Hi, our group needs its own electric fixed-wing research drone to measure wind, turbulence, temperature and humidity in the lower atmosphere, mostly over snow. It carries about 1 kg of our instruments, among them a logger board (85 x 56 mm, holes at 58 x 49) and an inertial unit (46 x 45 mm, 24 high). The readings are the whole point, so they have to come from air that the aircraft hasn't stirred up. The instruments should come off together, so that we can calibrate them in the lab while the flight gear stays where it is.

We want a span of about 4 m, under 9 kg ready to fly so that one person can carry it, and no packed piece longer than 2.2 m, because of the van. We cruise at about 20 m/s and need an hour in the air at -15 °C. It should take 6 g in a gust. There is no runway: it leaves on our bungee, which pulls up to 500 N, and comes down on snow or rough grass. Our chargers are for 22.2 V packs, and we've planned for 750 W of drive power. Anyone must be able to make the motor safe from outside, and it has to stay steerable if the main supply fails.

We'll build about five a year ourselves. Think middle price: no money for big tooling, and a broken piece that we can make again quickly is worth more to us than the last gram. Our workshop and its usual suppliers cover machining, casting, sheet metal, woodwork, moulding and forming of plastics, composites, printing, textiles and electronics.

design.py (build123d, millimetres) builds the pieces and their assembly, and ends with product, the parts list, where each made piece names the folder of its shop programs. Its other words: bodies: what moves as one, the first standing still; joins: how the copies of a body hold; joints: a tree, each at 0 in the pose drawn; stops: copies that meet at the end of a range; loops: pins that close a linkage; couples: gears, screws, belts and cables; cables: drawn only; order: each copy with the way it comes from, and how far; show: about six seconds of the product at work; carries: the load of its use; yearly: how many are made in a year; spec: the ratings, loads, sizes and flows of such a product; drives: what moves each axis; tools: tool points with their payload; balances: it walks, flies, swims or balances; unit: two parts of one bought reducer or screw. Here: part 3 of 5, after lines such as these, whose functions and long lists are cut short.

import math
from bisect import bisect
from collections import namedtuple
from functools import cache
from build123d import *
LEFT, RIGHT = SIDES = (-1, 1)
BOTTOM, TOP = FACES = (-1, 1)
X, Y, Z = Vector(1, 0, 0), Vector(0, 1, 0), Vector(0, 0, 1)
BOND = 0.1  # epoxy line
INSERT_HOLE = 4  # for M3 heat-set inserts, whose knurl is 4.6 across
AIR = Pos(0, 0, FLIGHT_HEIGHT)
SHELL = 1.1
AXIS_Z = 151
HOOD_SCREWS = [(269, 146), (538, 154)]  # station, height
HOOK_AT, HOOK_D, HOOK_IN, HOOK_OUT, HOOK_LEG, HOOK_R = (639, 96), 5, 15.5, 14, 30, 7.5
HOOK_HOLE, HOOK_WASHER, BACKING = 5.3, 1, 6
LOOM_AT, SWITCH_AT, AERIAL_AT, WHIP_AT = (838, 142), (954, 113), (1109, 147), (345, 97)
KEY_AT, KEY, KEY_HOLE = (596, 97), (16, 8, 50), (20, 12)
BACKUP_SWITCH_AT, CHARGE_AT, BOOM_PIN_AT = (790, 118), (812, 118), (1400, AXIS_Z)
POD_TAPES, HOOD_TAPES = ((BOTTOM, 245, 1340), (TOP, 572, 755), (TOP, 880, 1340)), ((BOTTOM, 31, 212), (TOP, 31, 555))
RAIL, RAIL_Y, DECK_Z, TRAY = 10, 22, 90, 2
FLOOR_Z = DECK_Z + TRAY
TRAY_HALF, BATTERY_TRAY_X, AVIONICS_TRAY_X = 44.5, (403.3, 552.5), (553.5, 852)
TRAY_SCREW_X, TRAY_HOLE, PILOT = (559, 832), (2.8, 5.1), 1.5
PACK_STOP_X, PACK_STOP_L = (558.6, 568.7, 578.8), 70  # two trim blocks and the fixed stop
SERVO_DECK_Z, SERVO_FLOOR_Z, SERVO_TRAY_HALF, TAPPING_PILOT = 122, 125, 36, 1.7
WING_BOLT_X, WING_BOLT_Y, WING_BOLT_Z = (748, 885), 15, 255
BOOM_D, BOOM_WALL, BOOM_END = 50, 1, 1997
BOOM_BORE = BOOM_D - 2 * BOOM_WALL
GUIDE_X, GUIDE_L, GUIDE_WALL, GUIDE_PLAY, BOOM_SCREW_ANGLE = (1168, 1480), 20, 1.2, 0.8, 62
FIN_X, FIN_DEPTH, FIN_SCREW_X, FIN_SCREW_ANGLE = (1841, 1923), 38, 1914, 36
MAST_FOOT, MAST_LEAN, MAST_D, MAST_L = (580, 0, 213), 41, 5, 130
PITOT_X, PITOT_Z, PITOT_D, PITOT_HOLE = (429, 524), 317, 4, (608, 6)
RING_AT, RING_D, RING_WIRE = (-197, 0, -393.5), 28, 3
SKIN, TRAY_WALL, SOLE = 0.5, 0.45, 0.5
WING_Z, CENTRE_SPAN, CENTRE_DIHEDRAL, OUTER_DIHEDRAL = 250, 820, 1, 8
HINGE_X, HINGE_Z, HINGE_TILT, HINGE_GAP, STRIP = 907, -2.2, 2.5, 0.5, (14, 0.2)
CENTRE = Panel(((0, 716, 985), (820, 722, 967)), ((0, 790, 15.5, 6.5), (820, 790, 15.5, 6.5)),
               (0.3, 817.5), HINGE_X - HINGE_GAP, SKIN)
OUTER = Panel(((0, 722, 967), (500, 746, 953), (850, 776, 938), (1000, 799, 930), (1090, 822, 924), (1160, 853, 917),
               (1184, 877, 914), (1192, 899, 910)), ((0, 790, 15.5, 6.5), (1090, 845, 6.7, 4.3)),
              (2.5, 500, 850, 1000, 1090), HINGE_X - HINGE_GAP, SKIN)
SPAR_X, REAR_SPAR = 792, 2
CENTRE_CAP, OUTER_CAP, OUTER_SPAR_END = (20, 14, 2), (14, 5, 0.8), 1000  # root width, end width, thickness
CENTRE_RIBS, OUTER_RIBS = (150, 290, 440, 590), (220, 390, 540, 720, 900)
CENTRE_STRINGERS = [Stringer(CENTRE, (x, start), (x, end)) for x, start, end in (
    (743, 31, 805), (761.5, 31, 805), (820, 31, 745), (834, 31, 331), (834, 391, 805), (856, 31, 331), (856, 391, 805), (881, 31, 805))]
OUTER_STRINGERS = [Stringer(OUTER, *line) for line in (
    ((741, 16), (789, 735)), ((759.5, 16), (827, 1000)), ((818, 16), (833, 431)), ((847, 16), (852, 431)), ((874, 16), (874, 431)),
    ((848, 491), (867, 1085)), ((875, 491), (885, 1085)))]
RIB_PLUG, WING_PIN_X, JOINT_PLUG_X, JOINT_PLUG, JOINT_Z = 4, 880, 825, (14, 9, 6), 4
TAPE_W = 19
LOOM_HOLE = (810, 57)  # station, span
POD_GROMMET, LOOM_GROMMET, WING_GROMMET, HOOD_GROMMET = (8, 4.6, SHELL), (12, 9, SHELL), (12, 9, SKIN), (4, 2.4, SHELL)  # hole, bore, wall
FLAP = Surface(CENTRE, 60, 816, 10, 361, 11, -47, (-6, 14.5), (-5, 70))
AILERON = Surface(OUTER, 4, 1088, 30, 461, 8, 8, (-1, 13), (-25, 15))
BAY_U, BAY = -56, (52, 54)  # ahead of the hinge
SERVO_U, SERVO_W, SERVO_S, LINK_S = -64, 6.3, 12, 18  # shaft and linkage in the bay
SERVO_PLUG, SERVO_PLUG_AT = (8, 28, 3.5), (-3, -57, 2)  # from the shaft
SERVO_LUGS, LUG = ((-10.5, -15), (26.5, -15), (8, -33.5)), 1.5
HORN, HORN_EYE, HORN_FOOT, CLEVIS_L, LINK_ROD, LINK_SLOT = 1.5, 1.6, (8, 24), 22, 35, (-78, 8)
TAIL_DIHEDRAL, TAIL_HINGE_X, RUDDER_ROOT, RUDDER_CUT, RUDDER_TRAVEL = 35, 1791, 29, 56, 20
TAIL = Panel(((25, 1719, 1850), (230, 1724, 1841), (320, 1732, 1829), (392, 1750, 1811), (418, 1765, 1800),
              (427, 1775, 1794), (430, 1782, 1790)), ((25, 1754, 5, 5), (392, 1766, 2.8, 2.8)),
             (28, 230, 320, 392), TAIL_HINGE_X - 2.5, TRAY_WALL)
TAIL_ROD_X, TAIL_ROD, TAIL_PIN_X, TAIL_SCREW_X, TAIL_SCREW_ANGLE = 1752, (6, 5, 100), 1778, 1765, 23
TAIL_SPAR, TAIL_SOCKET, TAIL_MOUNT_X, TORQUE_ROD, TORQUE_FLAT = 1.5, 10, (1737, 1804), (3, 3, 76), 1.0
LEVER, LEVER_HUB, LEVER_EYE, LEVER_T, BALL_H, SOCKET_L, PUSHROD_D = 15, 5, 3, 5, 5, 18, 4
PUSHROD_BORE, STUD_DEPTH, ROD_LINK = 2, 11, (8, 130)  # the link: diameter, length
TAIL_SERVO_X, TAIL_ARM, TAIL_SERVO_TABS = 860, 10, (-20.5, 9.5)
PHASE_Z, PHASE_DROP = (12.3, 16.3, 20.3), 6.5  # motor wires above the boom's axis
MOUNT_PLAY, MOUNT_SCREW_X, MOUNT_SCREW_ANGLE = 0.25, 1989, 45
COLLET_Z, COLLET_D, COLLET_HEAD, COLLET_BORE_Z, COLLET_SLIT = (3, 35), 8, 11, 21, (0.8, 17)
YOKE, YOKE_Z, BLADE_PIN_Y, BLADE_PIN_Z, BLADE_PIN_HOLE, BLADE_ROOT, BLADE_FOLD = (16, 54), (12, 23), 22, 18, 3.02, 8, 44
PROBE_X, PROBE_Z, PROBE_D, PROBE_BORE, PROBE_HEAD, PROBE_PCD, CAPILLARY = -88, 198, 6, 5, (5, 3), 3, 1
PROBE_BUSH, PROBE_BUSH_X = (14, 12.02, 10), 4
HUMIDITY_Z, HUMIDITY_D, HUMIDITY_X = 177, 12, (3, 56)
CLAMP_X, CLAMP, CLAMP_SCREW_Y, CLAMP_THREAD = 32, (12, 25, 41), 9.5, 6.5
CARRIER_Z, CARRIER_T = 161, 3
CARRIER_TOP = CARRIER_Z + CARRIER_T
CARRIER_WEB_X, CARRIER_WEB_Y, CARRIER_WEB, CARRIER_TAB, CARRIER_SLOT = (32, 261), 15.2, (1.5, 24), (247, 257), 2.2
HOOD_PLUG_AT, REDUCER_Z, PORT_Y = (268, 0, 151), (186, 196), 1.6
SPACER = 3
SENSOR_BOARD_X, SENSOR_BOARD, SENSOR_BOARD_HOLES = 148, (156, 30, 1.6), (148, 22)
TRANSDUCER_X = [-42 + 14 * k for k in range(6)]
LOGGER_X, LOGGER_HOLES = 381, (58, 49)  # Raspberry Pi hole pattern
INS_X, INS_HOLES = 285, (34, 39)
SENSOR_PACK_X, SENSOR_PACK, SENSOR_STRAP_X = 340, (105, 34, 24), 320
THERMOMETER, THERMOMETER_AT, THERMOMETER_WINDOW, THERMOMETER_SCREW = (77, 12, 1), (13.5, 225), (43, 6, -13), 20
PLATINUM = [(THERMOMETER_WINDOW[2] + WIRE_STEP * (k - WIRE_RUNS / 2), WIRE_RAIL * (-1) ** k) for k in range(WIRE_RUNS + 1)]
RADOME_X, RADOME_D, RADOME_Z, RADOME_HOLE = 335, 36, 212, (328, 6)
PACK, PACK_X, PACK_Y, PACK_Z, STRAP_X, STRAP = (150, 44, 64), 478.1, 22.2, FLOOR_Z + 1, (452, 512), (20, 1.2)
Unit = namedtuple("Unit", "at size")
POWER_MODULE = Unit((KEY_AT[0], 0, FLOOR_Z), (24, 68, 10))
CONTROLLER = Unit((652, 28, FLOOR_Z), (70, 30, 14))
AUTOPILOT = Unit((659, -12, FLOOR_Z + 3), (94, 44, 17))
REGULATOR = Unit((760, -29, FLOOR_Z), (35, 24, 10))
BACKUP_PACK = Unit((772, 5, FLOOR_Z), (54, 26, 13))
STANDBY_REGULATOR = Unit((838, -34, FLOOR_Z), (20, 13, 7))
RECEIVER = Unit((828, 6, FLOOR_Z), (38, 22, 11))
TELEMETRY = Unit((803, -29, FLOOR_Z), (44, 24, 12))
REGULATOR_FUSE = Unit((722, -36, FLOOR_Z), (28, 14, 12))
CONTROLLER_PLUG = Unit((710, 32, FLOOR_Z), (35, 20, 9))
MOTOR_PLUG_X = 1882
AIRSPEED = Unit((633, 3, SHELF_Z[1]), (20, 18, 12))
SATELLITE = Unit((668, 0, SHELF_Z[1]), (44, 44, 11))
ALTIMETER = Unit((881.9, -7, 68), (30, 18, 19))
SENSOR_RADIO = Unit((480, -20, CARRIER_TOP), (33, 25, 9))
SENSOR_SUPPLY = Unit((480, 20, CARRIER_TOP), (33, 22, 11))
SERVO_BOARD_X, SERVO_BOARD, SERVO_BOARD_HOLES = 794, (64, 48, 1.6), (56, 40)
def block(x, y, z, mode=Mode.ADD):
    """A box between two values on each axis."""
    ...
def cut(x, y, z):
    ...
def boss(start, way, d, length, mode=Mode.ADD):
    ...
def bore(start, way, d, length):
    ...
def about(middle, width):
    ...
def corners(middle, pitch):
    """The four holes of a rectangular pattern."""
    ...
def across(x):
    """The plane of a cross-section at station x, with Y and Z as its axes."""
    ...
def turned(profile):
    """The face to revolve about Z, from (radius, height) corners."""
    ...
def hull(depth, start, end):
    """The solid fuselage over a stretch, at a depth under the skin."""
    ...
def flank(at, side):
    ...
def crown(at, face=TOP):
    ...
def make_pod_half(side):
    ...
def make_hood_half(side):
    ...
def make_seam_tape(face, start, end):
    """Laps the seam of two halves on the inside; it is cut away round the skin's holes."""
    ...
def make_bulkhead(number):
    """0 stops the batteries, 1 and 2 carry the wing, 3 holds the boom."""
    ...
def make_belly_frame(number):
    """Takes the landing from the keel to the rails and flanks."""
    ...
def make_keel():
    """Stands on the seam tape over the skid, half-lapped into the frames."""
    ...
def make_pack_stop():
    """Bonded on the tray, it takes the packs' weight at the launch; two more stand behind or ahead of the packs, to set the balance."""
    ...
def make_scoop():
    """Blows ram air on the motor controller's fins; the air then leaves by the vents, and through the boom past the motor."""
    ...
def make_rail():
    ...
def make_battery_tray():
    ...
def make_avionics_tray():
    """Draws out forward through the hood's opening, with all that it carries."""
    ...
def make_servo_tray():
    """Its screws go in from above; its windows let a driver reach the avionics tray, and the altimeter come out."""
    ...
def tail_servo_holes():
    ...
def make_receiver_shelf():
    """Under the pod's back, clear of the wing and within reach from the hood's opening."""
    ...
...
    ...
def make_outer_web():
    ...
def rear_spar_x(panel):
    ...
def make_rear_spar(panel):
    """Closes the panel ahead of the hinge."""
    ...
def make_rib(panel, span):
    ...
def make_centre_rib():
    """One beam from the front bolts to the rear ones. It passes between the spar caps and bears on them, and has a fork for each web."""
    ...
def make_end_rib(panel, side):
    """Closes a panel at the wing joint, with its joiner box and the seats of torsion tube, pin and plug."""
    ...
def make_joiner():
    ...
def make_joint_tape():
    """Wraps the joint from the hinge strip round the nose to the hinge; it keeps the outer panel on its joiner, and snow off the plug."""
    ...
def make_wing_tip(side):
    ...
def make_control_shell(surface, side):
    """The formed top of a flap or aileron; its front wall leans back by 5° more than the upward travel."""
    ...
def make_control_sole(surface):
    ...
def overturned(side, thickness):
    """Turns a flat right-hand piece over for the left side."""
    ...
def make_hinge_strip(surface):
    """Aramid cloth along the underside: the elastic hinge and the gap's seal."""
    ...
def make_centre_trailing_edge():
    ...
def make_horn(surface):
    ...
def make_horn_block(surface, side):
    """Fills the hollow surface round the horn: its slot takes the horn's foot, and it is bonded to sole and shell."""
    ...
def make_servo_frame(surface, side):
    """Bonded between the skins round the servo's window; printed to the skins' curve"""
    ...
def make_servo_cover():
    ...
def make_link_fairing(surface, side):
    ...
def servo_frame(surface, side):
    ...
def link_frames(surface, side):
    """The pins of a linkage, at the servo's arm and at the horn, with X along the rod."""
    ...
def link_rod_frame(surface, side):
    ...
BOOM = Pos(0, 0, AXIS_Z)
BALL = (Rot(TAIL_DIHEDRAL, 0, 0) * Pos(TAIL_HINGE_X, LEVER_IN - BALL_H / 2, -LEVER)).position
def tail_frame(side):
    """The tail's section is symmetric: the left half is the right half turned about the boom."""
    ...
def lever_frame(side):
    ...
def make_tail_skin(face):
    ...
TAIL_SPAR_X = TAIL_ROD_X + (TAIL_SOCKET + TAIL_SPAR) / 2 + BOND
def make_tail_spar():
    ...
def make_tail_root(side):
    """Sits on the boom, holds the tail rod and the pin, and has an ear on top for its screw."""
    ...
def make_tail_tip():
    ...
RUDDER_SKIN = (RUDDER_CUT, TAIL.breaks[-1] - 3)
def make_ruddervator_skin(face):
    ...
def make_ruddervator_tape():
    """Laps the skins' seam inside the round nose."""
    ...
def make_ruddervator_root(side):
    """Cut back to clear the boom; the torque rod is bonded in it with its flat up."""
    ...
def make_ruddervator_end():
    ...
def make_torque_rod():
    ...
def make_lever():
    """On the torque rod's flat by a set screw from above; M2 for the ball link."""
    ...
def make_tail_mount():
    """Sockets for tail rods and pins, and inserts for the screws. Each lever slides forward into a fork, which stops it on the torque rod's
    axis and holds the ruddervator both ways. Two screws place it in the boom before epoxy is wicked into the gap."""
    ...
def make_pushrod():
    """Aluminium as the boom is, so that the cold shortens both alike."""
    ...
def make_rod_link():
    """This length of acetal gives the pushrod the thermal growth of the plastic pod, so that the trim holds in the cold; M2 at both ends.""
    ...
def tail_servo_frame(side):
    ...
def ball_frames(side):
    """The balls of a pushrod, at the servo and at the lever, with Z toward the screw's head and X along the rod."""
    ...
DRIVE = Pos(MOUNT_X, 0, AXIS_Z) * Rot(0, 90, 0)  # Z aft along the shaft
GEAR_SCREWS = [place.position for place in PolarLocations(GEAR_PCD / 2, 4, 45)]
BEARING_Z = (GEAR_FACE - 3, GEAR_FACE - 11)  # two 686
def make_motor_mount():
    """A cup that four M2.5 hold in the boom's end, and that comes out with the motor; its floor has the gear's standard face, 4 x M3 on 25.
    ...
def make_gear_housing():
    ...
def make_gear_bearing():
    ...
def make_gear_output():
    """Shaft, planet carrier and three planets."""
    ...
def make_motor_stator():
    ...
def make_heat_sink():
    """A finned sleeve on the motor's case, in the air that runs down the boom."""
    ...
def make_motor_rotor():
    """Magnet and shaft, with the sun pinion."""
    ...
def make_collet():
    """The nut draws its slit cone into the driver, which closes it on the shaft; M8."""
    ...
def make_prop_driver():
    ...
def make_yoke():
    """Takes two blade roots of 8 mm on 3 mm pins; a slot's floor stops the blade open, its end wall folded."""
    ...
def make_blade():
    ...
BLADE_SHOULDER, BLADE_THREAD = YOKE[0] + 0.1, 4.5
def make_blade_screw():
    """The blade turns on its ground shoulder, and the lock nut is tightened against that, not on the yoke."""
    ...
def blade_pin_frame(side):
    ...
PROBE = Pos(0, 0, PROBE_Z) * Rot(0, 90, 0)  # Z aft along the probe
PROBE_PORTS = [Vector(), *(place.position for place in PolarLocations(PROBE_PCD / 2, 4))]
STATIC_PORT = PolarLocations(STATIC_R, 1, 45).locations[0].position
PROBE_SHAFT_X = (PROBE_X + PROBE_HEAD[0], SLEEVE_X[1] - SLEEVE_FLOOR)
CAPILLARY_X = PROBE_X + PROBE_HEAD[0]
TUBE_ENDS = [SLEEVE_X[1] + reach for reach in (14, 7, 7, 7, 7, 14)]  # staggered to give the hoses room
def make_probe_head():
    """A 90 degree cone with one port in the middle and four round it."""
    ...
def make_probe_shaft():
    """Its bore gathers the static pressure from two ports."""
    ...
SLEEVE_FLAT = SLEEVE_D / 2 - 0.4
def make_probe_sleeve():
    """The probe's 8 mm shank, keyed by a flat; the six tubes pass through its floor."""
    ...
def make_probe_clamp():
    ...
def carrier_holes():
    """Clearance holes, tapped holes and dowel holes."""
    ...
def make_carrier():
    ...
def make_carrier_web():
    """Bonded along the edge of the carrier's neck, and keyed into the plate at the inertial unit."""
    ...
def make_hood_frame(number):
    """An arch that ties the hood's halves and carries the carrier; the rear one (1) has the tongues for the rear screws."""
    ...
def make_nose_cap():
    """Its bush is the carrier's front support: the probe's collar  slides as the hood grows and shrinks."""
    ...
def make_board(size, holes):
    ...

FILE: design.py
def make_transducer_board():
    """Each transducer reads one hose against the air in the hood; the logger takes the differences."""
    return make_board(SENSOR_BOARD, SENSOR_BOARD_HOLES)


def make_servo_board():
    return make_board(SERVO_BOARD, SERVO_BOARD_HOLES)


def make_radome():
    """Covers the inertial unit's satellite antenna."""
    with BuildPart() as part:
        boss((RADOME_X, 0, RADOME_Z), -Z, RADOME_D, 14)
        fillet(part.edges().group_by(Axis.Z)[-1], 4)
        bore((RADOME_X, 0, RADOME_Z - 1.2), -Z, RADOME_D - 10, 14)
        add(hull(-BOND, 300, 370), mode=Mode.SUBTRACT)
    return part.part


def make_battery_mat():
    with BuildPart() as part:
        with BuildSketch(Plane.XY.offset(FLOOR_Z)):
            with Locations((PACK_X, 0)):
                RectangleRounded(PACK[0] - 2, 2 * PACK[1], 8)
        extrude(amount=PACK_Z - FLOOR_Z)
    return part.part


def make_foam_pad():
    with BuildPart() as part:
        with BuildSketch():
            RectangleRounded(80, 38, 4)
        extrude(amount=AUTOPILOT.at[2] - FLOOR_Z)
    return part.part


# ---------------------------------------------------------------- bought units

def make_case(size):
    with BuildPart() as part:
        with BuildSketch():
            RectangleRounded(*size[:2], 2.5)
        extrude(amount=size[2])
        fillet(part.edges().group_by(Axis.Z)[-1], 1.5)
    return part.part


def make_wing_servo():
    """Lies flat; the origin is where the shaft leaves the case."""
    with BuildPart() as part:
        block((-7, 23), (-30, 0), (-5, 5))
        fillet(part.edges().filter_by(Axis.Y), 1.5)
        with BuildSketch():
            with Locations(*SERVO_LUGS):
                Circle(3.1)
            with Locations((8, -15)):
                Rectangle(37, 6.2)
            with Locations((8, -31)):
                Rectangle(6.2, 5)
            with Locations(*SERVO_LUGS):
                Circle(1.2, mode=Mode.SUBTRACT)
        extrude(amount=LUG / 2, both=True)
        bore((0, 0, 0), -Y, 5.06, 6)
    return part.part


def make_servo_arm(radius):
    """The servo's splined output with its arm."""
    arm = LINK_S - SERVO_S
    with BuildPart() as part:
        boss((0, -5.9, 0), Y, 5, arm + 5.9)
        boss((0, 0.3, 0), Y, 7, arm + HORN / 2 - 0.3)
        with BuildSketch(Plane.XZ.offset(-arm)):
            with Locations((0, radius / 2)):
                SlotCenterToCenter(radius, 4.4, rotation=90)
            with Locations((0, radius)):
                Circle(0.8, mode=Mode.SUBTRACT)
        extrude(amount=HORN / 2, both=True)
    return part.part


def make_clevis():
    with BuildPart() as part:
        with BuildSketch(Plane.XZ):
            with Locations((5.5, 0)):
                SlotCenterToCenter(11, 3.6)
        extrude(amount=1.4, both=True)
        cut((-3, 10.5), about(0, HORN + 0.2), (-3, 3))
        boss((CLEVIS_L, 0, 0), -X, 4.2, 11)
        bore((CLEVIS_L, 0, 0), -X, 2.5, 10.5)
        boss((0, -1.4, 0), Y, 1.5, 2.8)
    return part.part


TAIL_ARM_Z = AXIS_Z + BALL.Z - BALL_H / 2 - SERVO_FLOOR_Z


def make_tail_servo():
    """Stands upright; the origin is on the shaft, under the mounting tabs."""
    with BuildPart() as part:
        block((-17, 6), (-6, 6), (-19, 7))
        fillet(part.edges().filter_by(Axis.Z), 1.5)
        block((TAIL_SERVO_TABS[0] - 2.5, TAIL_SERVO_TABS[1] + 2.5), (-5, 5), (0, LUG))
        for x in TAIL_SERVO_TABS:
            bore((x, 0, 0), Z, 2.4, LUG)
        bore((0, 0, 7), -Z, 5.06, 6)
    return part.part


def make_tail_servo_arm():
    with BuildPart() as part:
        boss((0, 0, 1.1), Z, 5, 8)
        boss((0, 0, 7.3), Z, 7, TAIL_ARM_Z - 7.3)
        with BuildSketch(Plane.XY.offset(TAIL_ARM_Z)):
            with Locations((0, -TAIL_ARM / 2)):
                SlotCenterToCenter(TAIL_ARM, 5, rotation=90)
            with Locations((0, -TAIL_ARM)):
                Circle(1, mode=Mode.SUBTRACT)
        extrude(amount=-3)
    return part.part


def make_link_ball():
    with BuildPart() as part:
        Sphere(2.4)
        Cylinder(1.5, BALL_H)
        bore((0, 0, -BALL_H), Z, 2.05, 2 * BALL_H)
    return part.part

def make_link_socket():
    with BuildPart() as part:
        Cylinder(3.8, 2.2)
        block((0, 8), (-2, 2), (-1.1, 1.1))
        boss((7, 0, 0), X, 4, SOCKET_L - 7)
        Sphere(2.43, mode=Mode.SUBTRACT)
        bore((8, 0, 0), X, 2, SOCKET_L)
    return part.part


def make_tube(d, inner, length):
    with BuildPart() as part:
        boss((0, 0, 0), Z, d, length)
        if inner:
            bore((0, 0, 0), Z, inner, length)
    return part.part


def make_pitot_tube():
    with BuildPart() as part:
        boss((0, 0, 0), X, PITOT_D, PITOT_X[1] - PITOT_X[0])
        fillet(part.edges().sort_by(Axis.X)[0], 1.2)
        bore((0, 0, 0), X, 1.2, PITOT_X[1] - PITOT_X[0])
    return part.part


def make_joint_socket():
    with BuildPart() as part:
        block(about(0, JOINT_PLUG[0]), (-JOINT_PLUG[1], -0.3), about(0, JOINT_PLUG[2]))
        for k in range(4):
            bore((2.54 * (k - 1.5), 0, 0), -Y, 1.1, 6)
    return part.part


def make_joint_plug():
    with BuildPart() as part:
        block(about(0, JOINT_PLUG[0]), (0.3, JOINT_PLUG[1]), about(0, JOINT_PLUG[2]))
        for k in range(4):
            boss((2.54 * (k - 1.5), 0.3, 0), -Y, 1, 5.5)
    return part.part


WING_PLUG_AT = Vector(LOOM_HOLE[0] - 13, -LOOM_HOLE[1], 211)


def make_wing_plug():
    """The ten-pin pair that joins the wing's loom beside the hump."""
    with BuildPart() as part:
        Box(15, 8, 32)
        fillet(part.edges().filter_by(Axis.Z), 1.5)
        Box(16, 9, 3)
    return part.part


def make_plug_tape():
    """Wound over the line where the wing plug parts, against wet snow."""
    with BuildPart() as part:
        with BuildSketch(Plane.XY.offset(-TAPE_W / 2)):
            Rectangle(16.5, 9.5)
            Rectangle(16.06, 9.06, mode=Mode.SUBTRACT)
        extrude(amount=TAPE_W)
    return part.part


def make_servo_plug():
    with BuildPart() as part:
        Box(*SERVO_PLUG)
        chamfer(part.edges().filter_by(Axis.Y).group_by(Axis.Z)[-1], 0.8)
    return part.part


def make_grommet(hole, inner, wall):
    waist, lip = hole / 2 - 0.05, hole / 2 + 1.4
    with BuildPart() as part:
        revolve(turned([(inner / 2, 1.3), (lip, 1.3), (lip, 0.1), (waist, 0.1), (waist, -wall - 0.25), (lip, -wall - 0.25), (lip, -wall - 1.5), (inner / 2, -wall - 1.5)]), Axis.Z)
    return part.part


def make_arming_switch():
    with BuildPart() as part:
        boss((0, 0, 1), -Z, 6.9, 13)
        boss((0, 0, 0.1), Z, 9, 1.2)
        boss((0, 0, 1), Z, 5, 2)
    return part.part


def make_charge_socket():
    with BuildPart() as part:
        boss((0, 0, 1), -Z, 6.9, 13)
        boss((0, 0, 0.1), Z, 9, 1.2)
        bore((0, 0, 1.3), -Z, 3.6, 9)
    return part.part


def make_whip(way, length, d):
    """An aerial on a stud that is bonded through the skin."""
    with BuildPart() as part:
        boss((0, 0, -5), Z, 3.9, 8)
        boss((0, 0, 0.02), Z, 7, 1)
        with Locations((0, 0, 3.5)):
            Sphere(2.4)
        boss((0, 0, 3.5), way, d, length)
    return part.part


KEY_SEAT = POWER_MODULE.size[1] / 2 - 8


def make_power_module():
    with BuildPart() as part:
        add(make_case(POWER_MODULE.size))
        for side in SIDES:
            block(about(0, 11), about(side * PACK_Y, 19), (9, 18))
            cut(about(0, 8), about(side * PACK_Y, 16), (11, 18))
        cut(about(0, KEY[0]), (KEY_SEAT, 40), about(KEY_AT[1] - FLOOR_Z, KEY[1]))
    return part.part


def make_loop_key():
    """Closes the main supply from outside; pulled, it isolates the drive."""
    width, height, length = KEY
    with BuildPart() as part:
        with BuildSketch():
            RectangleRounded(width + 0.04, length, 1, align=(Align.CENTER, Align.MIN))
            with Locations((0, length - 6)):
                SlotOverall(width - 6, 5, mode=Mode.SUBTRACT)
        extrude(amount=height / 2, both=True)
    return part.part


def make_battery_plug():
    with BuildPart() as part:
        block(about(0, 8.04), about(0, 16), (11, 28))
        chamfer(part.edges().filter_by(Axis.Z).group_by(Axis.Y)[0], 2)
    return part.part


def make_controller():
    length, width, height = CONTROLLER.size
    with BuildPart() as part:
        add(make_case((length, width, height - 4)))
        for k in range(6):
            block(about(4, length - 16), about(4.6 * (k - 2.5), 1.6), (height - 5, height))
    return part.part


def make_autopilot():
    height = AUTOPILOT.size[2]
    with BuildPart() as part:
        add(make_case(AUTOPILOT.size))
        with Locations((-8, 0, height - 2)):
            add(make_case((38, 38, 16)))
        for x in (18, 27, 36, -36):
            for side in SIDES:
                cut(about(x, 4), about(side * 10, 13), (height - 3, height))
    return part.part


def make_altimeter():
    with BuildPart() as part:
        add(make_case(ALTIMETER.size))
        for x in (-7, 7):
            boss((x, 0, 0), -Z, 9, 5)
    return part.part


def make_inertial_unit():
    with BuildPart() as part:
        add(make_case((46, 32, 24)))
        block(about(0, 46), about(0, 45), (0, 3))
        for k, (x, y) in enumerate(corners(0, INS_HOLES)):
            bore((x, y, 0), Z, 2.05 if k in (1, 2) else 2.7, 3)
    return part.part


def make_logger():
    with BuildPart() as part:
        with BuildSketch():
            with Locations((10, 0)):
                RectangleRounded(85, 56, 3)
            with Locations(*corners(0, LOGGER_HOLES)):
                Circle(1.35, mode=Mode.SUBTRACT)
        extrude(amount=1.6)
        for y, width, height in ((-18, 16, 13.5), (1, 13, 15.5), (19, 13, 15.5)):
            block((35, 54), about(y, width), (1.6, 1.6 + height))
        block((-25, 25), about(24.5, 5), (1.6, 10))
        block((-12, 2), (-5, 9), (1.6, 3))
    return part.part


def make_humidity_sensor():
    with BuildPart() as part:
        boss((HUMIDITY_X[0], 0, 0), X, HUMIDITY_D, HUMIDITY_X[1] - HUMIDITY_X[0])
        fillet(part.edges().sort_by(Axis.X)[0], 2)
    return part.part


def make_thermometer_plug():
    end = THERMOMETER[0] / 2
    with BuildPart() as part:
        block((end - 6, end + 20), about(0, THERMOMETER[1] + 2), about(THERMOMETER[2] / 2, 7))
        fillet(part.edges().filter_by(Axis.X), 1)
        cut((end - 6, end), about(0, THERMOMETER[1]), about(THERMOMETER[2] / 2, THERMOMETER[2] - 0.04))
    return part.part


def make_platinum_wire():
    half = 0.1
    with BuildPart() as part:
        with BuildSketch(Plane.XY.offset(THERMOMETER[2])):
            Polygon(*((x, y - 4 * half) for x, y in PLATINUM), *((x, y + 4 * half) for x, y in PLATINUM[::-1]), align=None)
        extrude(amount=2 * half)
    return part.part


def make_reducer():
    """Joins a thin hose from the probe to the short, wide one on a transducer's port."""
    length = REDUCER_Z[1] - REDUCER_Z[0]
    with BuildPart() as part:
        revolve(turned([(0.3, 0), (1.2, 0), (1.6, 1.5), (1.3, 1.5), (1.3, 4), (2.2, 4), (2.2, 5.5), (0.55, 5.5), (0.55, length), (0.3, length)]), Axis.Z)
    return part.part


def make_strap(loop):
    """A hook-and-loop strap drawn tight round a cross-section."""
    with BuildPart() as part:
        with BuildSketch(across(0)):
            inside = Polygon(*loop, *((-y, z) for y, z in loop[::-1]), align=None)
            offset(amount=STRAP[1])
            add(inside, mode=Mode.SUBTRACT)
        extrude(amount=STRAP[0] / 2, both=True)
    return part.part


def make_launch_ring():
    with BuildPart() as part:
        Torus(RING_D / 2, RING_WIRE / 2)
    return part.part


# ---------------------------------------------------------------- standard parts

@cache
def make_screw(d, length, head_d, head_h, dome=0.0, point=0.0):
    with BuildPart() as part:
        tip_r, tip_l = (d / 10, point) if point else (0.38 * d, 0.12 * d)
        revolve(turned([(0, -length), (tip_r, -length), (d / 2, tip_l - length), (d / 2, 0), (head_d / 2, 0), (head_d / 2, head_h), (0, head_h)]), Axis.Z)
        fillet(part.edges().group_by(Axis.Z)[-1], dome or d / 10)
        with BuildSketch(Plane.XY.offset(head_h)):
            RegularPolygon(0.38 * d, 6, major_radius=False)
        extrude(amount=-0.6 * head_h, mode=Mode.SUBTRACT)
    return part.part


def button(length):
    return make_screw(3, length, 5.7, 1.65, 1.4)


def pan(length):
    return make_screw(2.5, length, 5, 2.1, 1.1)


def tapping(length):
    return make_screw(2.2, length, 4.2, 1.8, 0.8, 1.8)


def make_wood_screw():
    with BuildPart() as part:
        revolve(turned([(0, -10), (0.1, -10), (1.25, -7), (1.25, -1.25), (2.5, 0), (0, 0)]), Axis.Z)
        cut((-1.3, 1.3), (-0.3, 0.3), (-0.8, 0))
        cut((-0.3, 0.3), (-1.3, 1.3), (-0.8, 0))
    return part.part


def make_stud(d, length, socket=False):
    """A set screw or threaded rod."""
    with BuildPart() as part:
        boss((0, 0, 0), -Z, d, length)
        chamfer(part.edges().sort_by(Axis.Z)[0], 0.12 * d)
        if socket:
            with BuildSketch():
                RegularPolygon(d / 4, 6, major_radius=False)
            extrude(amount=-0.4 * length, mode=Mode.SUBTRACT)
    return part.part


def make_nut(d, across_flats, height, collar=0.0):
    with BuildPart() as part:
        with BuildSketch():
            RegularPolygon(across_flats / 2, 6, major_radius=False)
        extrude(amount=height)
        if collar:
            boss((0, 0, height), Z, 0.9 * across_flats, collar)
        bore((0, 0, 0), Z, d, height + collar)
    return part.part


def make_insert():
    with BuildPart() as part:
        boss((0, 0, 0), -Z, INSERT_HOLE, 4)
        bore((0, 0, 0), -Z, 3, 4)
    return part.part


def make_pin(d, length):
    with BuildPart() as part:
        boss((0, 0, 0), Z, d, length)
        chamfer(part.edges().filter_by(GeomType.CIRCLE), d / 10)
    return part.part


# ---------------------------------------------------------------- places

def spot(frame, *at):
    """A point of a frame, in the aeroplane's coordinates."""
    return (frame * Pos(*at)).position


def heading(frame, way):
    return spot(frame, *way) - frame.position


def pointing(at, way):
    return Location(Plane(at, z_dir=way))


def on_skin(at, side, out=0.0):
    return Location(flank(at, side).offset(out))


def whip_on(at, side, way, length, d):
    return make_whip(flank(at, side).to_local_coords(flank(at, side).origin + Vector(way)), length, d)


def panel_frame(panel, side):
    return centre_frame(side) if panel is CENTRE else outer_frame(side)


def rib_frame(panel, span, side):
    return panel_frame(panel, side) * Pos(0, side * span, 0)


def rear_spar_frame(panel, side):
    return panel_frame(panel, side) * Pos(rear_spar_x(panel), 0, 0) * end_for_end(side)


def stringer_frame(stringer, side):
    (x0, start), (x1, end) = stringer.start, stringer.end
    return panel_frame(stringer.panel, side) * Pos(x0, side * start, 0) * Rot(0, 0, -side * math.degrees(math.atan2(x1 - x0, end - start))) * end_for_end(side)


def tube_frame(panel, side):
    return panel_frame(panel, side) * pointing(*tube_axis(panel, side))


def joint_plug_frame(side):
    return outer_frame(side) * Pos(JOINT_PLUG_X, 0, JOINT_Z) * end_for_end(side)


def bay_frame(surface, side, u, s, w):
    return hinge_frame(surface, side) * Pos(u, side * (surface.bay + s), w)


def servo_plug_frame(surface, side):
    u, s, w = SERVO_PLUG_AT
    return servo_frame(surface, side) * Pos(u, side * s, w)


def wing_grommet_frame():
    x, span = LOOM_HOLE
    return centre_frame(LEFT) * pointing((x, -span, -inner_height(CENTRE, span, BOTTOM, x) - SKIN), -Z)


def tail_screw_frame(side, radius):
    way = radial(side, TAIL_DIHEDRAL + TAIL_SCREW_ANGLE)
    return BOOM * pointing(X * TAIL_SCREW_X + way * radius, way)


def along_tail(side, x, span):
    return tail_frame(side) * pointing((x, span, 0), Y)


def unit(which):
    return Pos(*which.at) * make_case(which.size)


def on_case(which, x, y, z):
    """A point given from the middle of a unit's top."""
    return Vector(which.at) + Vector(x, y, z + which.size[2])


SURFACES = [(surface, side) for surface in (FLAP, AILERON) for side in SIDES]
HOOD_SCREW_PLACES = [(at, side) for at in HOOD_SCREWS for side in SIDES]
CARRIER_SCREWS, CARRIER_TAPS, CARRIER_DOWELS = carrier_holes()
BOARD_Z, SERVO_BOARD_Z = CARRIER_TOP + SPACER, SERVO_FLOOR_Z + SPACER
PACK_LOOP = [(RAIL_Y + RAIL / 2, DECK_Z - RAIL - 0.05), (TRAY_HALF + 0.05, DECK_Z - 0.05), (TRAY_HALF + 0.05, PACK_Z + PACK[2] + 0.05)]
SENSOR_PACK_Z = CARRIER_Z - SENSOR_PACK[2]
SENSOR_PACK_LOOP = [(SENSOR_PACK[1] / 2 + 0.05, z) for z in (SENSOR_PACK_Z - 0.05, CARRIER_TOP + 0.05)]
ROD_LINK_X = TAIL_SERVO_X + SOCKET_L
PUSHROD_X = (ROD_LINK_X + ROD_LINK[1], TAIL_HINGE_X - SOCKET_L)
PUSHROD_STUD_X = (ROD_LINK_X + STUD_DEPTH, PUSHROD_X[0] + STUD_DEPTH, PUSHROD_X[1] + 20 - STUD_DEPTH)  # rear ends
MOTOR_PLUG = Pos(MOTOR_PLUG_X, CONTROLLER_PLUG.size[2] / 2, AXIS_Z + PHASE_Z[1] - PHASE_DROP) * Rot(90, 0, 0)
ANTENNA = Unit((RADOME_X, 0, RADOME_Z - 3.3), (18, 18, 2))


if __name__ == "__main__":
    centre_cap, centre_rear_spar, outer_cap, outer_web, outer_rear_spar = make_centre_cap(), make_rear_spar(CENTRE), make_outer_cap(), make_outer_web(), make_rear_spar(OUTER)
    centre_ribs, outer_ribs = [make_rib(CENTRE, span) for span in CENTRE_RIBS], [make_rib(OUTER, span) for span in OUTER_RIBS]
    centre_stringers, outer_stringers = ([make_stringer(stringer) for stringer in stringers_of(panel)] for panel in (CENTRE, OUTER))
    flap_sole, aileron_sole, cover, wing_servo, clevis = make_control_sole(FLAP), make_control_sole(AILERON), make_servo_cover(), make_wing_servo(), make_clevis()
    tail_skins, rudder_skins = ({face: make(face) for face in FACES} for make in (make_tail_skin, make_ruddervator_skin))
    tail_tip, blade, insert, wood_screw, spacer = make_tail_tip(), make_blade(), make_insert(), make_wood_screw(), make_tube(5, 2.7, SPACER)
    small_screw, small_nut = make_screw(2, 8, 3.8, 2), make_nut(2, 4, 1.6, 0.6)
    assembly = Compound(children=[
        AIR * make_pod_half(LEFT),  # Left pod half-1
        AIR * make_pod_half(RIGHT),  # Right pod half-1
        AIR * make_bulkhead(0),  # Battery bulkhead-1
        AIR * make_bulkhead(1),  # Front wing bulkhead-1
        AIR * make_bulkhead(2),  # Rear wing bulkhead-1
        AIR * make_bulkhead(3),  # Boom bulkhead-1
        AIR * make_belly_frame(0),  # Front belly frame-1
        AIR * make_belly_frame(1),  # Middle belly frame-1
        AIR * make_belly_frame(2),  # Rear belly frame-1
        AIR * make_keel(),  # Keel-1
        AIR * make_seam_tape(*POD_TAPES[0]),  # Keel tape-1
        AIR * make_seam_tape(*POD_TAPES[1]),  # Front back tape-1
        AIR * make_seam_tape(*POD_TAPES[2]),  # Rear back tape-1
        AIR * make_scoop(),  # Air scoop-1
        *[AIR * Pos(0, side * RAIL_Y, 0) * make_rail() for side in SIDES],  # Rail
        AIR * make_battery_tray(),  # Battery tray-1
        AIR * make_avionics_tray(),  # Avionics tray-1
        *[AIR * Pos(x, side * RAIL_Y, FLOOR_Z) * wood_screw for x in TRAY_SCREW_X for side in SIDES],  # Tray screw
        AIR * make_servo_tray(),  # Servo tray-1
        AIR * make_receiver_shelf(),  # Receiver shelf-1
        AIR * make_nut_plate(),  # Nut plate-1
        AIR * make_wing_seat(),  # Wing seat-1
        AIR * make_hood_lug(LEFT),  # Left hood lug-1
        AIR * make_hood_lug(RIGHT),  # Right hood lug-1
        AIR * make_hook_backing(LEFT),  # Left hook backing-1
        AIR * make_hook_backing(RIGHT),  # Right hook backing-1
        *[AIR * on_skin(HOOK_AT, side) * make_tow_hook() for side in SIDES],  # Tow hook
        *[AIR * on_skin(HOOK_AT, side, HOOK_WASHER) * make_nut(HOOK_D, 8, 2.5) for side in SIDES],  # Hook nut
        *[AIR * on_skin(HOOK_AT, side, out) * make_tube(10, HOOK_HOLE, HOOK_WASHER) for side in SIDES for out in (0, -SHELL - BACKING - HOOK_WASHER)],  # Hook washer
        *[AIR * on_skin(HOOK_AT, side, -SHELL - BACKING - HOOK_WASHER) * Rot(180, 0, 0) * make_nut(HOOK_D, 8, 4.7, 1.5) for side in SIDES],  # Hook lock nut
        AIR * Pos(*RING_AT) * Rot(90, 0, 0) * make_launch_ring(),  # Launch ring-1
        AIR * make_skid(),  # Belly skid-1
        AIR * BOOM * make_boom(),  # Boom-1
        *[AIR * BOOM * Pos(x, 0, 0) * make_rod_guide() for x in GUIDE_X],  # Rod guide
        *[AIR * BOOM * pointing(X * x + way * BOOM_D / 2, way) * tapping(6.5) for x, way in BOOM_SCREWS],  # Boom screw
        AIR * on_skin(BOOM_PIN_AT, RIGHT, -6) * make_pin(3, 6),  # Boom pin-1
        AIR * BOOM * make_window_tape(),  # Window tape-1
        AIR * BOOM * make_ventral_fin(),  # Ventral fin-1
        *[AIR * BOOM * pointing(X * FIN_SCREW_X + way * (BOOM_D / 2 + 1.7), way) * tapping(6.5) for way in (radial(side, FIN_SCREW_ANGLE - 90) for side in SIDES)],  # Fin screw
        AIR * make_mast_foot(),  # Mast foot-1
        AIR * Location(MAST.offset(4)) * make_tube(MAST_D, MAST_D - 2, MAST_L - 4),  # Mast-1
        AIR * make_mast_head(),  # Mast head-1
        AIR * make_mast_tape(),  # Mast tape-1
        AIR * Pos(PITOT_X[0], 0, PITOT_Z) * make_pitot_tube(),  # Pitot tube-1
        AIR * Location(flank(LOOM_AT, LEFT)) * make_grommet(*LOOM_GROMMET),  # Loom grommet-1
        AIR * Location(crown(PITOT_HOLE)) * make_grommet(*POD_GROMMET),  # Pod grommet-1
        AIR * Pos(WING_PLUG_AT) * make_wing_plug(),  # Wing plug-1
        AIR * Pos(WING_PLUG_AT) * make_plug_tape(),  # Plug tape-1
        AIR * on_skin(SWITCH_AT, LEFT) * make_arming_switch(),  # Arming switch-1
        AIR * on_skin(BACKUP_SWITCH_AT, RIGHT) * make_arming_switch(),  # Backup switch-1
        AIR * on_skin(CHARGE_AT, RIGHT) * make_charge_socket(),  # Charging socket-1
        AIR * on_skin(WHIP_AT, RIGHT) * whip_on(WHIP_AT, RIGHT, (0, 0, -1), 40, 2),  # Telemetry aerial-1
        AIR * on_skin(AERIAL_AT, LEFT) * whip_on(AERIAL_AT, LEFT, (63, 4, -12), 64, 1.6),  # Receiver aerial-1

        AIR * make_battery_mat(),  # Battery mat-1
        *[AIR * Pos(PACK_X, side * PACK_Y, PACK_Z) * make_case(PACK) for side in SIDES],  # Flight pack
        *[AIR * Pos(x, 0, 0) * make_strap(PACK_LOOP) for x in STRAP_X],  # Pack strap
        *[AIR * Pos(x, 0, FLOOR_Z) * make_pack_stop() for x in PACK_STOP_X],  # Pack stop
        AIR * Pos(*POWER_MODULE.at) * make_power_module(),  # Power module-1
        *[AIR * Pos(*POWER_MODULE.at) * Pos(0, side * PACK_Y, 0) * make_battery_plug() for side in SIDES],  # Battery plug
        AIR * Pos(KEY_AT[0], KEY_SEAT, KEY_AT[1]) * make_loop_key(),  # Loop key-1
        AIR * Pos(*CONTROLLER.at) * make_controller(),  # Motor controller-1
        AIR * Pos(*AUTOPILOT.at[:2], FLOOR_Z) * make_foam_pad(),  # Damping pad-1
        AIR * Pos(*AUTOPILOT.at) * make_autopilot(),  # Autopilot-1
        AIR * unit(CONTROLLER_PLUG),  # Phase plug-1
        AIR * MOTOR_PLUG * make_case(CONTROLLER_PLUG.size),  # Phase plug-2
        AIR * unit(REGULATOR_FUSE),  # Fuse holder-1
        AIR * unit(REGULATOR),  # Servo regulator-1
        AIR * unit(BACKUP_PACK),  # Backup pack-1
        AIR * unit(STANDBY_REGULATOR),  # Standby regulator-1
        AIR * unit(RECEIVER),  # Control receiver-1
        AIR * unit(TELEMETRY),  # Telemetry radio-1
        AIR * unit(AIRSPEED),  # Airspeed sensor-1
        AIR * unit(SATELLITE),  # Satellite receiver-1
        AIR * Pos(*ALTIMETER.at) * make_altimeter(),  # Laser altimeter-1
        AIR * Pos(SERVO_BOARD_X, 0, SERVO_BOARD_Z) * make_servo_board(),  # Servo board-1
        *[AIR * Pos(x, y, SERVO_BOARD_Z + SERVO_BOARD[2]) * tapping(6.5) for x, y in corners(SERVO_BOARD_X, SERVO_BOARD_HOLES)],  # Servo board screw

        AIR * centre_frame(LEFT) * make_wing_skin(CENTRE, TOP, LEFT),  # Left centre top skin-1
        AIR * centre_frame(RIGHT) * make_wing_skin(CENTRE, TOP, RIGHT),  # Right centre top skin-1
        AIR * centre_frame(LEFT) * make_wing_skin(CENTRE, BOTTOM, LEFT),  # Left centre bottom skin-1
        AIR * centre_frame(RIGHT) * make_wing_skin(CENTRE, BOTTOM, RIGHT),  # Right centre bottom skin-1
        *[AIR * Pos(SPAR_X, 0, WING_Z + face * cap_height(CENTRE, 0, face) - CENTRE_CAP[2] * (face == TOP)) * centre_cap for face in FACES],  # Centre spar cap
        *[AIR * centre_frame(side) * Pos(SPAR_X, 0, 0) * end_for_end(side) * make_centre_web() for side in SIDES],  # Centre spar web
        *[AIR * rear_spar_frame(CENTRE, side) * centre_rear_spar for side in SIDES],  # Centre rear spar
        *[AIR * rib_frame(CENTRE, CENTRE_RIBS[0], side) * centre_ribs[0] for side in SIDES],  # Rib A
        *[AIR * rib_frame(CENTRE, CENTRE_RIBS[1], side) * centre_ribs[1] for side in SIDES],  # Rib B
        *[AIR * rib_frame(CENTRE, CENTRE_RIBS[2], side) * centre_ribs[2] for side in SIDES],  # Rib C
        *[AIR * rib_frame(CENTRE, CENTRE_RIBS[3], side) * centre_ribs[3] for side in SIDES],  # Rib D
        AIR * Pos(0, 0, WING_Z) * make_centre_rib(),  # Centre rib-1
        *[AIR * tube_frame(CENTRE, side) * make_torsion_tube(CENTRE) for side in SIDES],  # Centre torsion tube
        *[AIR * stringer_frame(CENTRE_STRINGERS[0], side) * centre_stringers[0] for side in SIDES],  # Centre stringer A
        *[AIR * stringer_frame(CENTRE_STRINGERS[1], side) * centre_stringers[1] for side in SIDES],  # Centre stringer B
        *[AIR * stringer_frame(CENTRE_STRINGERS[2], side) * centre_stringers[2] for side in SIDES],  # Centre stringer C
        *[AIR * stringer_frame(CENTRE_STRINGERS[3], side) * centre_stringers[3] for side in SIDES],  # Centre stringer D
        *[AIR * stringer_frame(CENTRE_STRINGERS[4], side) * centre_stringers[4] for side in SIDES],  # Centre stringer E
        *[AIR * stringer_frame(CENTRE_STRINGERS[5], side) * centre_stringers[5] for side in SIDES],  # Centre stringer F
        *[AIR * stringer_frame(CENTRE_STRINGERS[6], side) * centre_stringers[6] for side in SIDES],  # Centre stringer G
        *[AIR * stringer_frame(CENTRE_STRINGERS[7], side) * centre_stringers[7] for side in SIDES],  # Centre stringer H
        AIR * centre_frame(LEFT) * make_nose_tape(CENTRE, LEFT),  # Left centre nose tape-1
        AIR * centre_frame(RIGHT) * make_nose_tape(CENTRE, RIGHT),  # Right centre nose tape-1
        AIR * Pos(0, 0, WING_Z) * make_centre_trailing_edge(),  # Centre trailing edge-1
        AIR * centre_frame(LEFT) * make_end_rib(CENTRE, LEFT),  # Left end rib-1
        AIR * centre_frame(RIGHT) * make_end_rib(CENTRE, RIGHT),  # Right end rib-1
        AIR * wing_grommet_frame() * make_grommet(*WING_GROMMET),  # Wing grommet-1
        *[AIR * Pos(x, y, WING_BOLT_Z) * make_screw(5, 40, 8.5, 5) for x, y in WING_BOLTS],  # Wing bolt
        *[AIR * joint_frame(side) * Location(across(SPAR_X)) * make_joiner() for side in SIDES],  # Wing joiner
        *[AIR * outer_frame(side) * pointing((WING_PIN_X, -side * 8, JOINT_Z), Y * side) * make_pin(3, 20) for side in SIDES],  # Wing pin
        *[AIR * joint_plug_frame(side) * make_joint_socket() for side in SIDES],  # Joint socket
        *[AIR * joint_plug_frame(side) * make_joint_plug() for side in SIDES],  # Joint plug
        *[AIR * joint_frame(side) * make_joint_tape() for side in SIDES],  # Joint tape

        AIR * outer_frame(LEFT) * make_wing_skin(OUTER, TOP, LEFT),  # Left outer top skin-1
        AIR * outer_frame(RIGHT) * make_wing_skin(OUTER, TOP, RIGHT),  # Right outer top skin-1
        AIR * outer_frame(LEFT) * make_wing_skin(OUTER, BOTTOM, LEFT),  # Left outer bottom skin-1
        AIR * outer_frame(RIGHT) * make_wing_skin(OUTER, BOTTOM, RIGHT),  # Right outer bottom skin-1
        *[AIR * outer_cap_frame(side, face) * outer_cap for face in FACES for side in SIDES],  # Outer spar cap
        *[AIR * outer_spar_frame(side) * outer_web for side in SIDES],  # Outer spar web
        *[AIR * rear_spar_frame(OUTER, side) * outer_rear_spar for side in SIDES],  # Outer rear spar
        *[AIR * rib_frame(OUTER, OUTER_RIBS[0], side) * outer_ribs[0] for side in SIDES],  # Rib E
        *[AIR * rib_frame(OUTER, OUTER_RIBS[1], side) * outer_ribs[1] for side in SIDES],  # Rib F
        *[AIR * rib_frame(OUTER, OUTER_RIBS[2], side) * outer_ribs[2] for side in SIDES],  # Rib G
        *[AIR * rib_frame(OUTER, OUTER_RIBS[3], side) * outer_ribs[3] for side in SIDES],  # Rib H
        *[AIR * rib_frame(OUTER, OUTER_RIBS[4], side) * outer_ribs[4] for side in SIDES],  # Rib J
        *[AIR * tube_frame(OUTER, side) * make_torsion_tube(OUTER) for side in SIDES],  # Outer torsion tube
        *[AIR * stringer_frame(OUTER_STRINGERS[0], side) * outer_stringers[0] for side in SIDES],  # Outer stringer A
        *[AIR * stringer_frame(OUTER_STRINGERS[1], side) * outer_stringers[1] for side in SIDES],  # Outer stringer B
        *[AIR * stringer_frame(OUTER_STRINGERS[2], side) * outer_stringers[2] for side in SIDES],  # Outer stringer C
        *[AIR * stringer_frame(OUTER_STRINGERS[3], side) * outer_stringers[3] for side in SIDES],  # Outer stringer D
        *[AIR * stringer_frame(OUTER_STRINGERS[4], side) * outer_stringers[4] for side in SIDES],  # Outer stringer E
        *[AIR * stringer_frame(OUTER_STRINGERS[5], side) * outer_stringers[5] for side in SIDES],  # Outer stringer F
        *[AIR * stringer_frame(OUTER_STRINGERS[6], side) * outer_stringers[6] for side in SIDES],  # Outer stringer G
        AIR * outer_frame(LEFT) * make_nose_tape(OUTER, LEFT),  # Left outer nose tape-1
        AIR * outer_frame(RIGHT) * make_nose_tape(OUTER, RIGHT),  # Right outer nose tape-1
        AIR * outer_frame(LEFT) * make_end_rib(OUTER, LEFT),  # Left root rib-1
        AIR * outer_frame(RIGHT) * make_end_rib(OUTER, RIGHT),  # Right root rib-1
        AIR * outer_frame(LEFT) * make_wing_tip(LEFT),  # Left wing tip-1
        AIR * outer_frame(RIGHT) * make_wing_tip(RIGHT),  # Right wing tip-1

        AIR * hinge_frame(FLAP, LEFT) * make_control_shell(FLAP, LEFT),  # Left flap shell-1
        AIR * hinge_frame(FLAP, RIGHT) * make_control_shell(FLAP, RIGHT),  # Right flap shell-1
        AIR * hinge_frame(AILERON, LEFT) * make_control_shell(AILERON, LEFT),  # Left aileron shell-1
        AIR * hinge_frame(AILERON, RIGHT) * make_control_shell(AILERON, RIGHT),  # Right aileron shell-1
        *[AIR * hinge_frame(FLAP, side) * overturned(side, SOLE) * flap_sole for side in SIDES],  # Flap sole
        *[AIR * hinge_frame(AILERON, side) * overturned(side, SOLE) * aileron_sole for side in SIDES],  # Aileron sole

        *[AIR * hinge_frame(FLAP, side) * Pos(0, 0, -STRIP[1] - 0.03) * overturned(side, STRIP[1]) * make_hinge_strip(FLAP) for side in SIDES],  # Flap hinge strip
        *[AIR * hinge_frame(AILERON, side) * Pos(0, 0, -STRIP[1] - 0.03) * overturned(side, STRIP[1]) * make_hinge_strip(AILERON) for side in SIDES],  # Aileron hinge strip
        *[AIR * bay_frame(FLAP, side, 0, LINK_S, 0) * make_horn(FLAP) for side in SIDES],  # Flap horn
        *[AIR * bay_frame(AILERON, side, 0, LINK_S, 0) * make_horn(AILERON) for side in SIDES],  # Aileron horn
        AIR * hinge_frame(FLAP, LEFT) * make_horn_block(FLAP, LEFT),  # Left flap horn block-1
        AIR * hinge_frame(FLAP, RIGHT) * make_horn_block(FLAP, RIGHT),  # Right flap horn block-1
        AIR * hinge_frame(AILERON, LEFT) * make_horn_block(AILERON, LEFT),  # Left aileron horn block-1
        AIR * hinge_frame(AILERON, RIGHT) * make_horn_block(AILERON, RIGHT),  # Right aileron horn block-1
        AIR * hinge_frame(FLAP, LEFT) * make_servo_frame(FLAP, LEFT),  # Left flap servo frame-1
        AIR * hinge_frame(FLAP, RIGHT) * make_servo_frame(FLAP, RIGHT),  # Right flap servo frame-1
        AIR * hinge_frame(AILERON, LEFT) * make_servo_frame(AILERON, LEFT),  # Left aileron servo frame-1
        AIR * hinge_frame(AILERON, RIGHT) * make_servo_frame(AILERON, RIGHT),  # Right aileron servo frame-1
        AIR * hinge_frame(FLAP, LEFT) * make_link_fairing(FLAP, LEFT),  # Left flap fairing-1
        AIR * hinge_frame(FLAP, RIGHT) * make_link_fairing(FLAP, RIGHT),  # Right flap fairing-1
        AIR * hinge_frame(AILERON, LEFT) * make_link_fairing(AILERON, LEFT),  # Left aileron fairing-1
        AIR * hinge_frame(AILERON, RIGHT) * make_link_fairing(AILERON, RIGHT),  # Right aileron fairing-1
        *[AIR * bay_frame(FLAP, side, BAY_U, 0, 0) * cover for side in SIDES],  # Flap servo cover
        *[AIR * bay_frame(AILERON, side, BAY_U, 0, 0) * cover for side in SIDES],  # Aileron servo cover
        *[AIR * servo_frame(FLAP, side) * overturned(side, 0) * wing_servo for side in SIDES],  # Flap servo
        *[AIR * servo_frame(AILERON, side) * overturned(side, 0) * wing_servo for side in SIDES],  # Aileron servo
        *[AIR * servo_frame(FLAP, side) * Rot(0, FLAP.arm_angle, 0) * end_for_end(side) * make_servo_arm(FLAP.arm) for side in SIDES],  # Flap servo arm
        *[AIR * servo_frame(AILERON, side) * Rot(0, AILERON.arm_angle, 0) * end_for_end(side) * make_servo_arm(AILERON.arm) for side in SIDES],  # Aileron servo arm
        *[AIR * servo_frame(surface, side) * Pos(u, side * s, -LUG / 2) * Rot(180, 0, 0) * tapping(6.5) for surface, side in SURFACES for u, s in SERVO_LUGS],  # Wing servo screw
        *[AIR * servo_plug_frame(surface, side) * make_servo_plug() for surface, side in SURFACES],  # Servo plug
        *[AIR * frame * clevis for surface, side in SURFACES for frame in link_frames(surface, side)],  # Clevis
        *[AIR * frame * pointing(X * CLEVIS_L, X) * make_nut(2.5, 5, 2) for surface, side in SURFACES for frame in link_frames(surface, side)],  # Clevis nut
        *[AIR * link_rod_frame(surface, side) * make_stud(2.5, LINK_ROD) for surface, side in SURFACES],  # Link rod

        AIR * tail_frame(LEFT) * tail_skins[BOTTOM],  # Left tail top skin-1
        AIR * tail_frame(RIGHT) * tail_skins[TOP],  # Right tail top skin-1
        AIR * tail_frame(LEFT) * tail_skins[TOP],  # Left tail bottom skin-1
        AIR * tail_frame(RIGHT) * tail_skins[BOTTOM],  # Right tail bottom skin-1
        *[AIR * tail_frame(side) * Pos(TAIL_SPAR_X, 0, 0) * make_tail_spar() for side in SIDES],  # Tail spar
        *[AIR * tail_frame(side) * Pos(rear_spar_x(TAIL), 0, 0) * make_rear_spar(TAIL) for side in SIDES],  # Tail rear spar
        AIR * tail_frame(LEFT) * make_tail_root(LEFT),  # Left tail root-1
        AIR * tail_frame(RIGHT) * make_tail_root(RIGHT),  # Right tail root-1
        *[AIR * tail_frame(side) * tail_tip for side in SIDES],  # Tail tip
        *[AIR * tail_frame(side) * make_nose_tape(TAIL) for side in SIDES],  # Tail nose tape
        *[AIR * along_tail(side, TAIL_ROD_X, TAIL_ROD[1]) * make_tube(TAIL_ROD[0], 0, TAIL_ROD[2] - TAIL_ROD[1]) for side in SIDES],  # Tail rod
        *[AIR * along_tail(side, TAIL_PIN_X, 16) * make_pin(3, 20) for side in SIDES],  # Tail pin
        *[AIR * tail_screw_frame(side, BOOM_D / 2 + 1.7) * button(8) for side in SIDES],  # Tail screw
        AIR * BOOM * make_tail_mount(),  # Tail mount-1
        *[AIR * tail_screw_frame(side, BOOM_BORE / 2 - 0.3) * insert for side in SIDES],  # Tail insert
        AIR * tail_frame(LEFT) * rudder_skins[BOTTOM],  # Left ruddervator top skin-1
        AIR * tail_frame(RIGHT) * rudder_skins[TOP],  # Right ruddervator top skin-1
        AIR * tail_frame(LEFT) * rudder_skins[TOP],  # Left ruddervator bottom skin-1
        AIR * tail_frame(RIGHT) * rudder_skins[BOTTOM],  # Right ruddervator bottom skin-1
        AIR * tail_frame(LEFT) * make_ruddervator_root(LEFT),  # Left ruddervator root-1
        AIR * tail_frame(RIGHT) * make_ruddervator_root(RIGHT),  # Right ruddervator root-1
        *[AIR * tail_frame(side) * make_ruddervator_tape() for side in SIDES],  # Ruddervator tape
        *[AIR * tail_frame(side) * make_ruddervator_end() for side in SIDES],  # Ruddervator end
        *[AIR * along_tail(side, TAIL_HINGE_X, RUDDER_SKIN[1] - 2) * make_pin(1, 10) for side in SIDES],  # Ruddervator pin
        *[AIR * tail_frame(side) * Pos(TAIL_HINGE_X, TORQUE_ROD[1], 0) * Rot(0, -90 * side, 0) * make_torque_rod() for side in SIDES],  # Torque rod
        *[AIR * lever_frame(side) * make_lever() for side in SIDES],  # Ruddervator lever
        *[AIR * lever_frame(side) * Pos(0, 0, TORQUE_FLAT + 4) * make_stud(2.5, 4, True) for side in SIDES],  # Lever set screw
        *[AIR * tail_servo_frame(side) * make_tail_servo() for side in SIDES],  # Tail servo
        *[AIR * tail_servo_frame(side) * end_for_end(side) * make_tail_servo_arm() for side in SIDES],  # Tail servo arm
        *[AIR * Pos(x, y, SERVO_FLOOR_Z + LUG) * tapping(6.5) for x, y in tail_servo_holes()],  # Tail servo screw
        *[AIR * frame * make_link_ball() for side in SIDES for frame in ball_frames(side)],  # Link ball
        *[AIR * frame * make_link_socket() for side in SIDES for frame in ball_frames(side)],  # Link socket
        *[AIR * frame * Pos(0, 0, BALL_H / 2) * small_screw for side in SIDES for frame in ball_frames(side)],  # Link screw
        *[AIR * BOOM * pointing((x, side * BALL.Y, BALL.Z), X) * make_stud(2, 20) for side in SIDES for x in PUSHROD_STUD_X],  # Pushrod stud
        *[AIR * BOOM * pointing((ROD_LINK_X, side * BALL.Y, BALL.Z), X) * make_rod_link() for side in SIDES],  # Pushrod link
        *[AIR * BOOM * pointing((PUSHROD_X[0], side * BALL.Y, BALL.Z), X) * make_pushrod() for side in SIDES],  # Pushrod

        AIR * DRIVE * make_motor_mount(),  # Motor mount-1
        *[AIR * BOOM * pointing(X * MOUNT_SCREW_X + way * BOOM_D / 2, way) * make_screw(2.5, 4, 4.7, 1.4, 1.1) for way in MOUNT_SCREW_WAYS],  # Mount screw
        AIR * DRIVE * make_gear_housing(),  # Gear housing-1
        *[AIR * DRIVE * Pos(0, 0, z) * make_gear_bearing() for z in BEARING_Z],  # Gear bearing
        AIR * DRIVE * make_gear_output(),  # Gear output-1
        AIR * DRIVE * make_motor_stator(),  # Motor stator-1
        AIR * DRIVE * make_motor_rotor(),  # Motor rotor-1
        AIR * DRIVE * make_heat_sink(),  # Motor heat sink-1
        *[AIR * DRIVE * Pos(at) * button(8) for at in GEAR_SCREWS],  # Gear screw
        AIR * DRIVE * make_collet(),  # Collet-1
        AIR * DRIVE * make_prop_driver(),  # Propeller driver-1
        AIR * DRIVE * make_yoke(),  # Yoke-1
        AIR * DRIVE * Pos(0, 0, YOKE_Z[1]) * make_tube(16, 8.4, 1.6),  # Hub washer-1
        AIR * DRIVE * Pos(0, 0, YOKE_Z[1] + 1.6) * make_nut(COLLET_D, 13, 6.8, 2.4),  # Hub nut-1
        *[AIR * blade_pin_frame(side) * Rot(BLADE_FOLD, 0, 0) * blade for side in SIDES],  # Blade
        *[AIR * blade_pin_frame(side) * pointing(X * YOKE[0] / 2, X) * make_blade_screw() for side in SIDES],  # Blade screw
        *[AIR * blade_pin_frame(side) * pointing(X * (YOKE[0] / 2 - BLADE_SHOULDER), -X) * make_tube(5, 2.2, 0.3) for side in SIDES],  # Blade washer
        *[AIR * blade_pin_frame(side) * pointing(X * (YOKE[0] / 2 - BLADE_SHOULDER - 0.3), -X) * small_nut for side in SIDES],  # Blade nut

        AIR * make_hood_half(LEFT),  # Left hood half-1
        AIR * make_hood_half(RIGHT),  # Right hood half-1
        AIR * make_nose_cap(),  # Nose cap-1
        AIR * PROBE * Pos(Z * PROBE_BUSH_X) * make_tube(*PROBE_BUSH),  # Probe bush-1
        AIR * make_seam_tape(*HOOD_TAPES[0]),  # Snout tape-1
        AIR * make_seam_tape(*HOOD_TAPES[1]),  # Hood tape-1
        AIR * make_hood_frame(0),  # Front hood frame-1
        AIR * make_hood_frame(1),  # Rear hood frame-1
        *[AIR * on_skin(at, side, -SHELL - 0.3) * insert for at, side in HOOD_SCREW_PLACES],  # Hood insert
        *[AIR * on_skin(at, side) * button(6) for at, side in HOOD_SCREW_PLACES],  # Hood screw
        AIR * make_carrier(),  # Sensor carrier-1
        *[AIR * Pos(0, side * (CARRIER_WEB_Y + CARRIER_WEB[0] / 2), 0) * make_carrier_web() for side in SIDES],  # Carrier web
        *[AIR * pointing((x, y, CARRIER_TOP), -Z) * insert for x, y in CARRIER_SCREWS[2:]],  # Carrier insert
        *[AIR * pointing((x, y, CARRIER_Z), -Z) * button(8) for x, y in CARRIER_SCREWS],  # Carrier screw
        AIR * make_probe_clamp(),  # Probe clamp-1
        AIR * PROBE * make_probe_head(),  # Probe head-1
        AIR * PROBE * make_probe_shaft(),  # Probe shaft-1
        AIR * PROBE * make_probe_sleeve(),  # Probe sleeve-1
        AIR * PROBE * Pos(Z * CAPILLARY_X) * make_tube(CAPILLARY, 0.6, TUBE_ENDS[0] - CAPILLARY_X),  # Centre tube-1
        *[AIR * PROBE * Pos(at + Z * CAPILLARY_X) * make_tube(CAPILLARY, 0.6, TUBE_ENDS[1] - CAPILLARY_X) for at in PROBE_PORTS[1:]],  # Port tube
        AIR * PROBE * Pos(STATIC_PORT + Z * (PROBE_SHAFT_X[1] + 1)) * make_tube(CAPILLARY, 0.6, TUBE_ENDS[-1] - PROBE_SHAFT_X[1] - 1),  # Static tube-1
        AIR * pointing((CLAMP_X + CLAMP[0] / 2, SLEEVE_FLAT + 8, PROBE_Z), Y) * make_stud(3, 8, True),  # Probe set screw-1
        AIR * Pos(0, 0, HUMIDITY_Z) * make_humidity_sensor(),  # Humidity sensor-1
        AIR * pointing((CLAMP_X + CLAMP[0] / 2, HUMIDITY_D / 2 + 6, HUMIDITY_Z), Y) * make_stud(3, 6, True),  # Sensor set screw-1
        AIR * Pos(SENSOR_BOARD_X, 0, BOARD_Z) * make_transducer_board(),  # Transducer board-1
        *[AIR * Pos(SENSOR_BOARD_X + x, PORT_Y, REDUCER_Z[0]) * make_reducer() for x in TRANSDUCER_X],  # Hose reducer
        AIR * Pos(*HOOD_PLUG_AT) * make_case((24, 16, 6)),  # Hood plug-1
        AIR * Pos(LOGGER_X, 0, BOARD_Z) * make_logger(),  # Logger-1
        *[AIR * Pos(x, y, CARRIER_TOP) * spacer for x, y in CARRIER_TAPS[:8]],  # Board spacer
        *[AIR * Pos(x, y, BOARD_Z + SENSOR_BOARD[2]) * pan(8) for x, y in CARRIER_TAPS[:8]],  # Board screw
        AIR * Pos(INS_X, 0, CARRIER_TOP) * make_inertial_unit(),  # Inertial unit-1
        *[AIR * Pos(x, y, CARRIER_TOP + 3) * pan(6) for x, y in CARRIER_TAPS[8:]],  # Inertial unit screw
        *[AIR * Pos(x, y, CARRIER_Z) * make_pin(2, 6) for x, y in CARRIER_DOWELS],  # Inertial unit dowel
        AIR * unit(SENSOR_RADIO),  # Sensor radio-1
        AIR * unit(SENSOR_SUPPLY),  # Sensor regulator-1
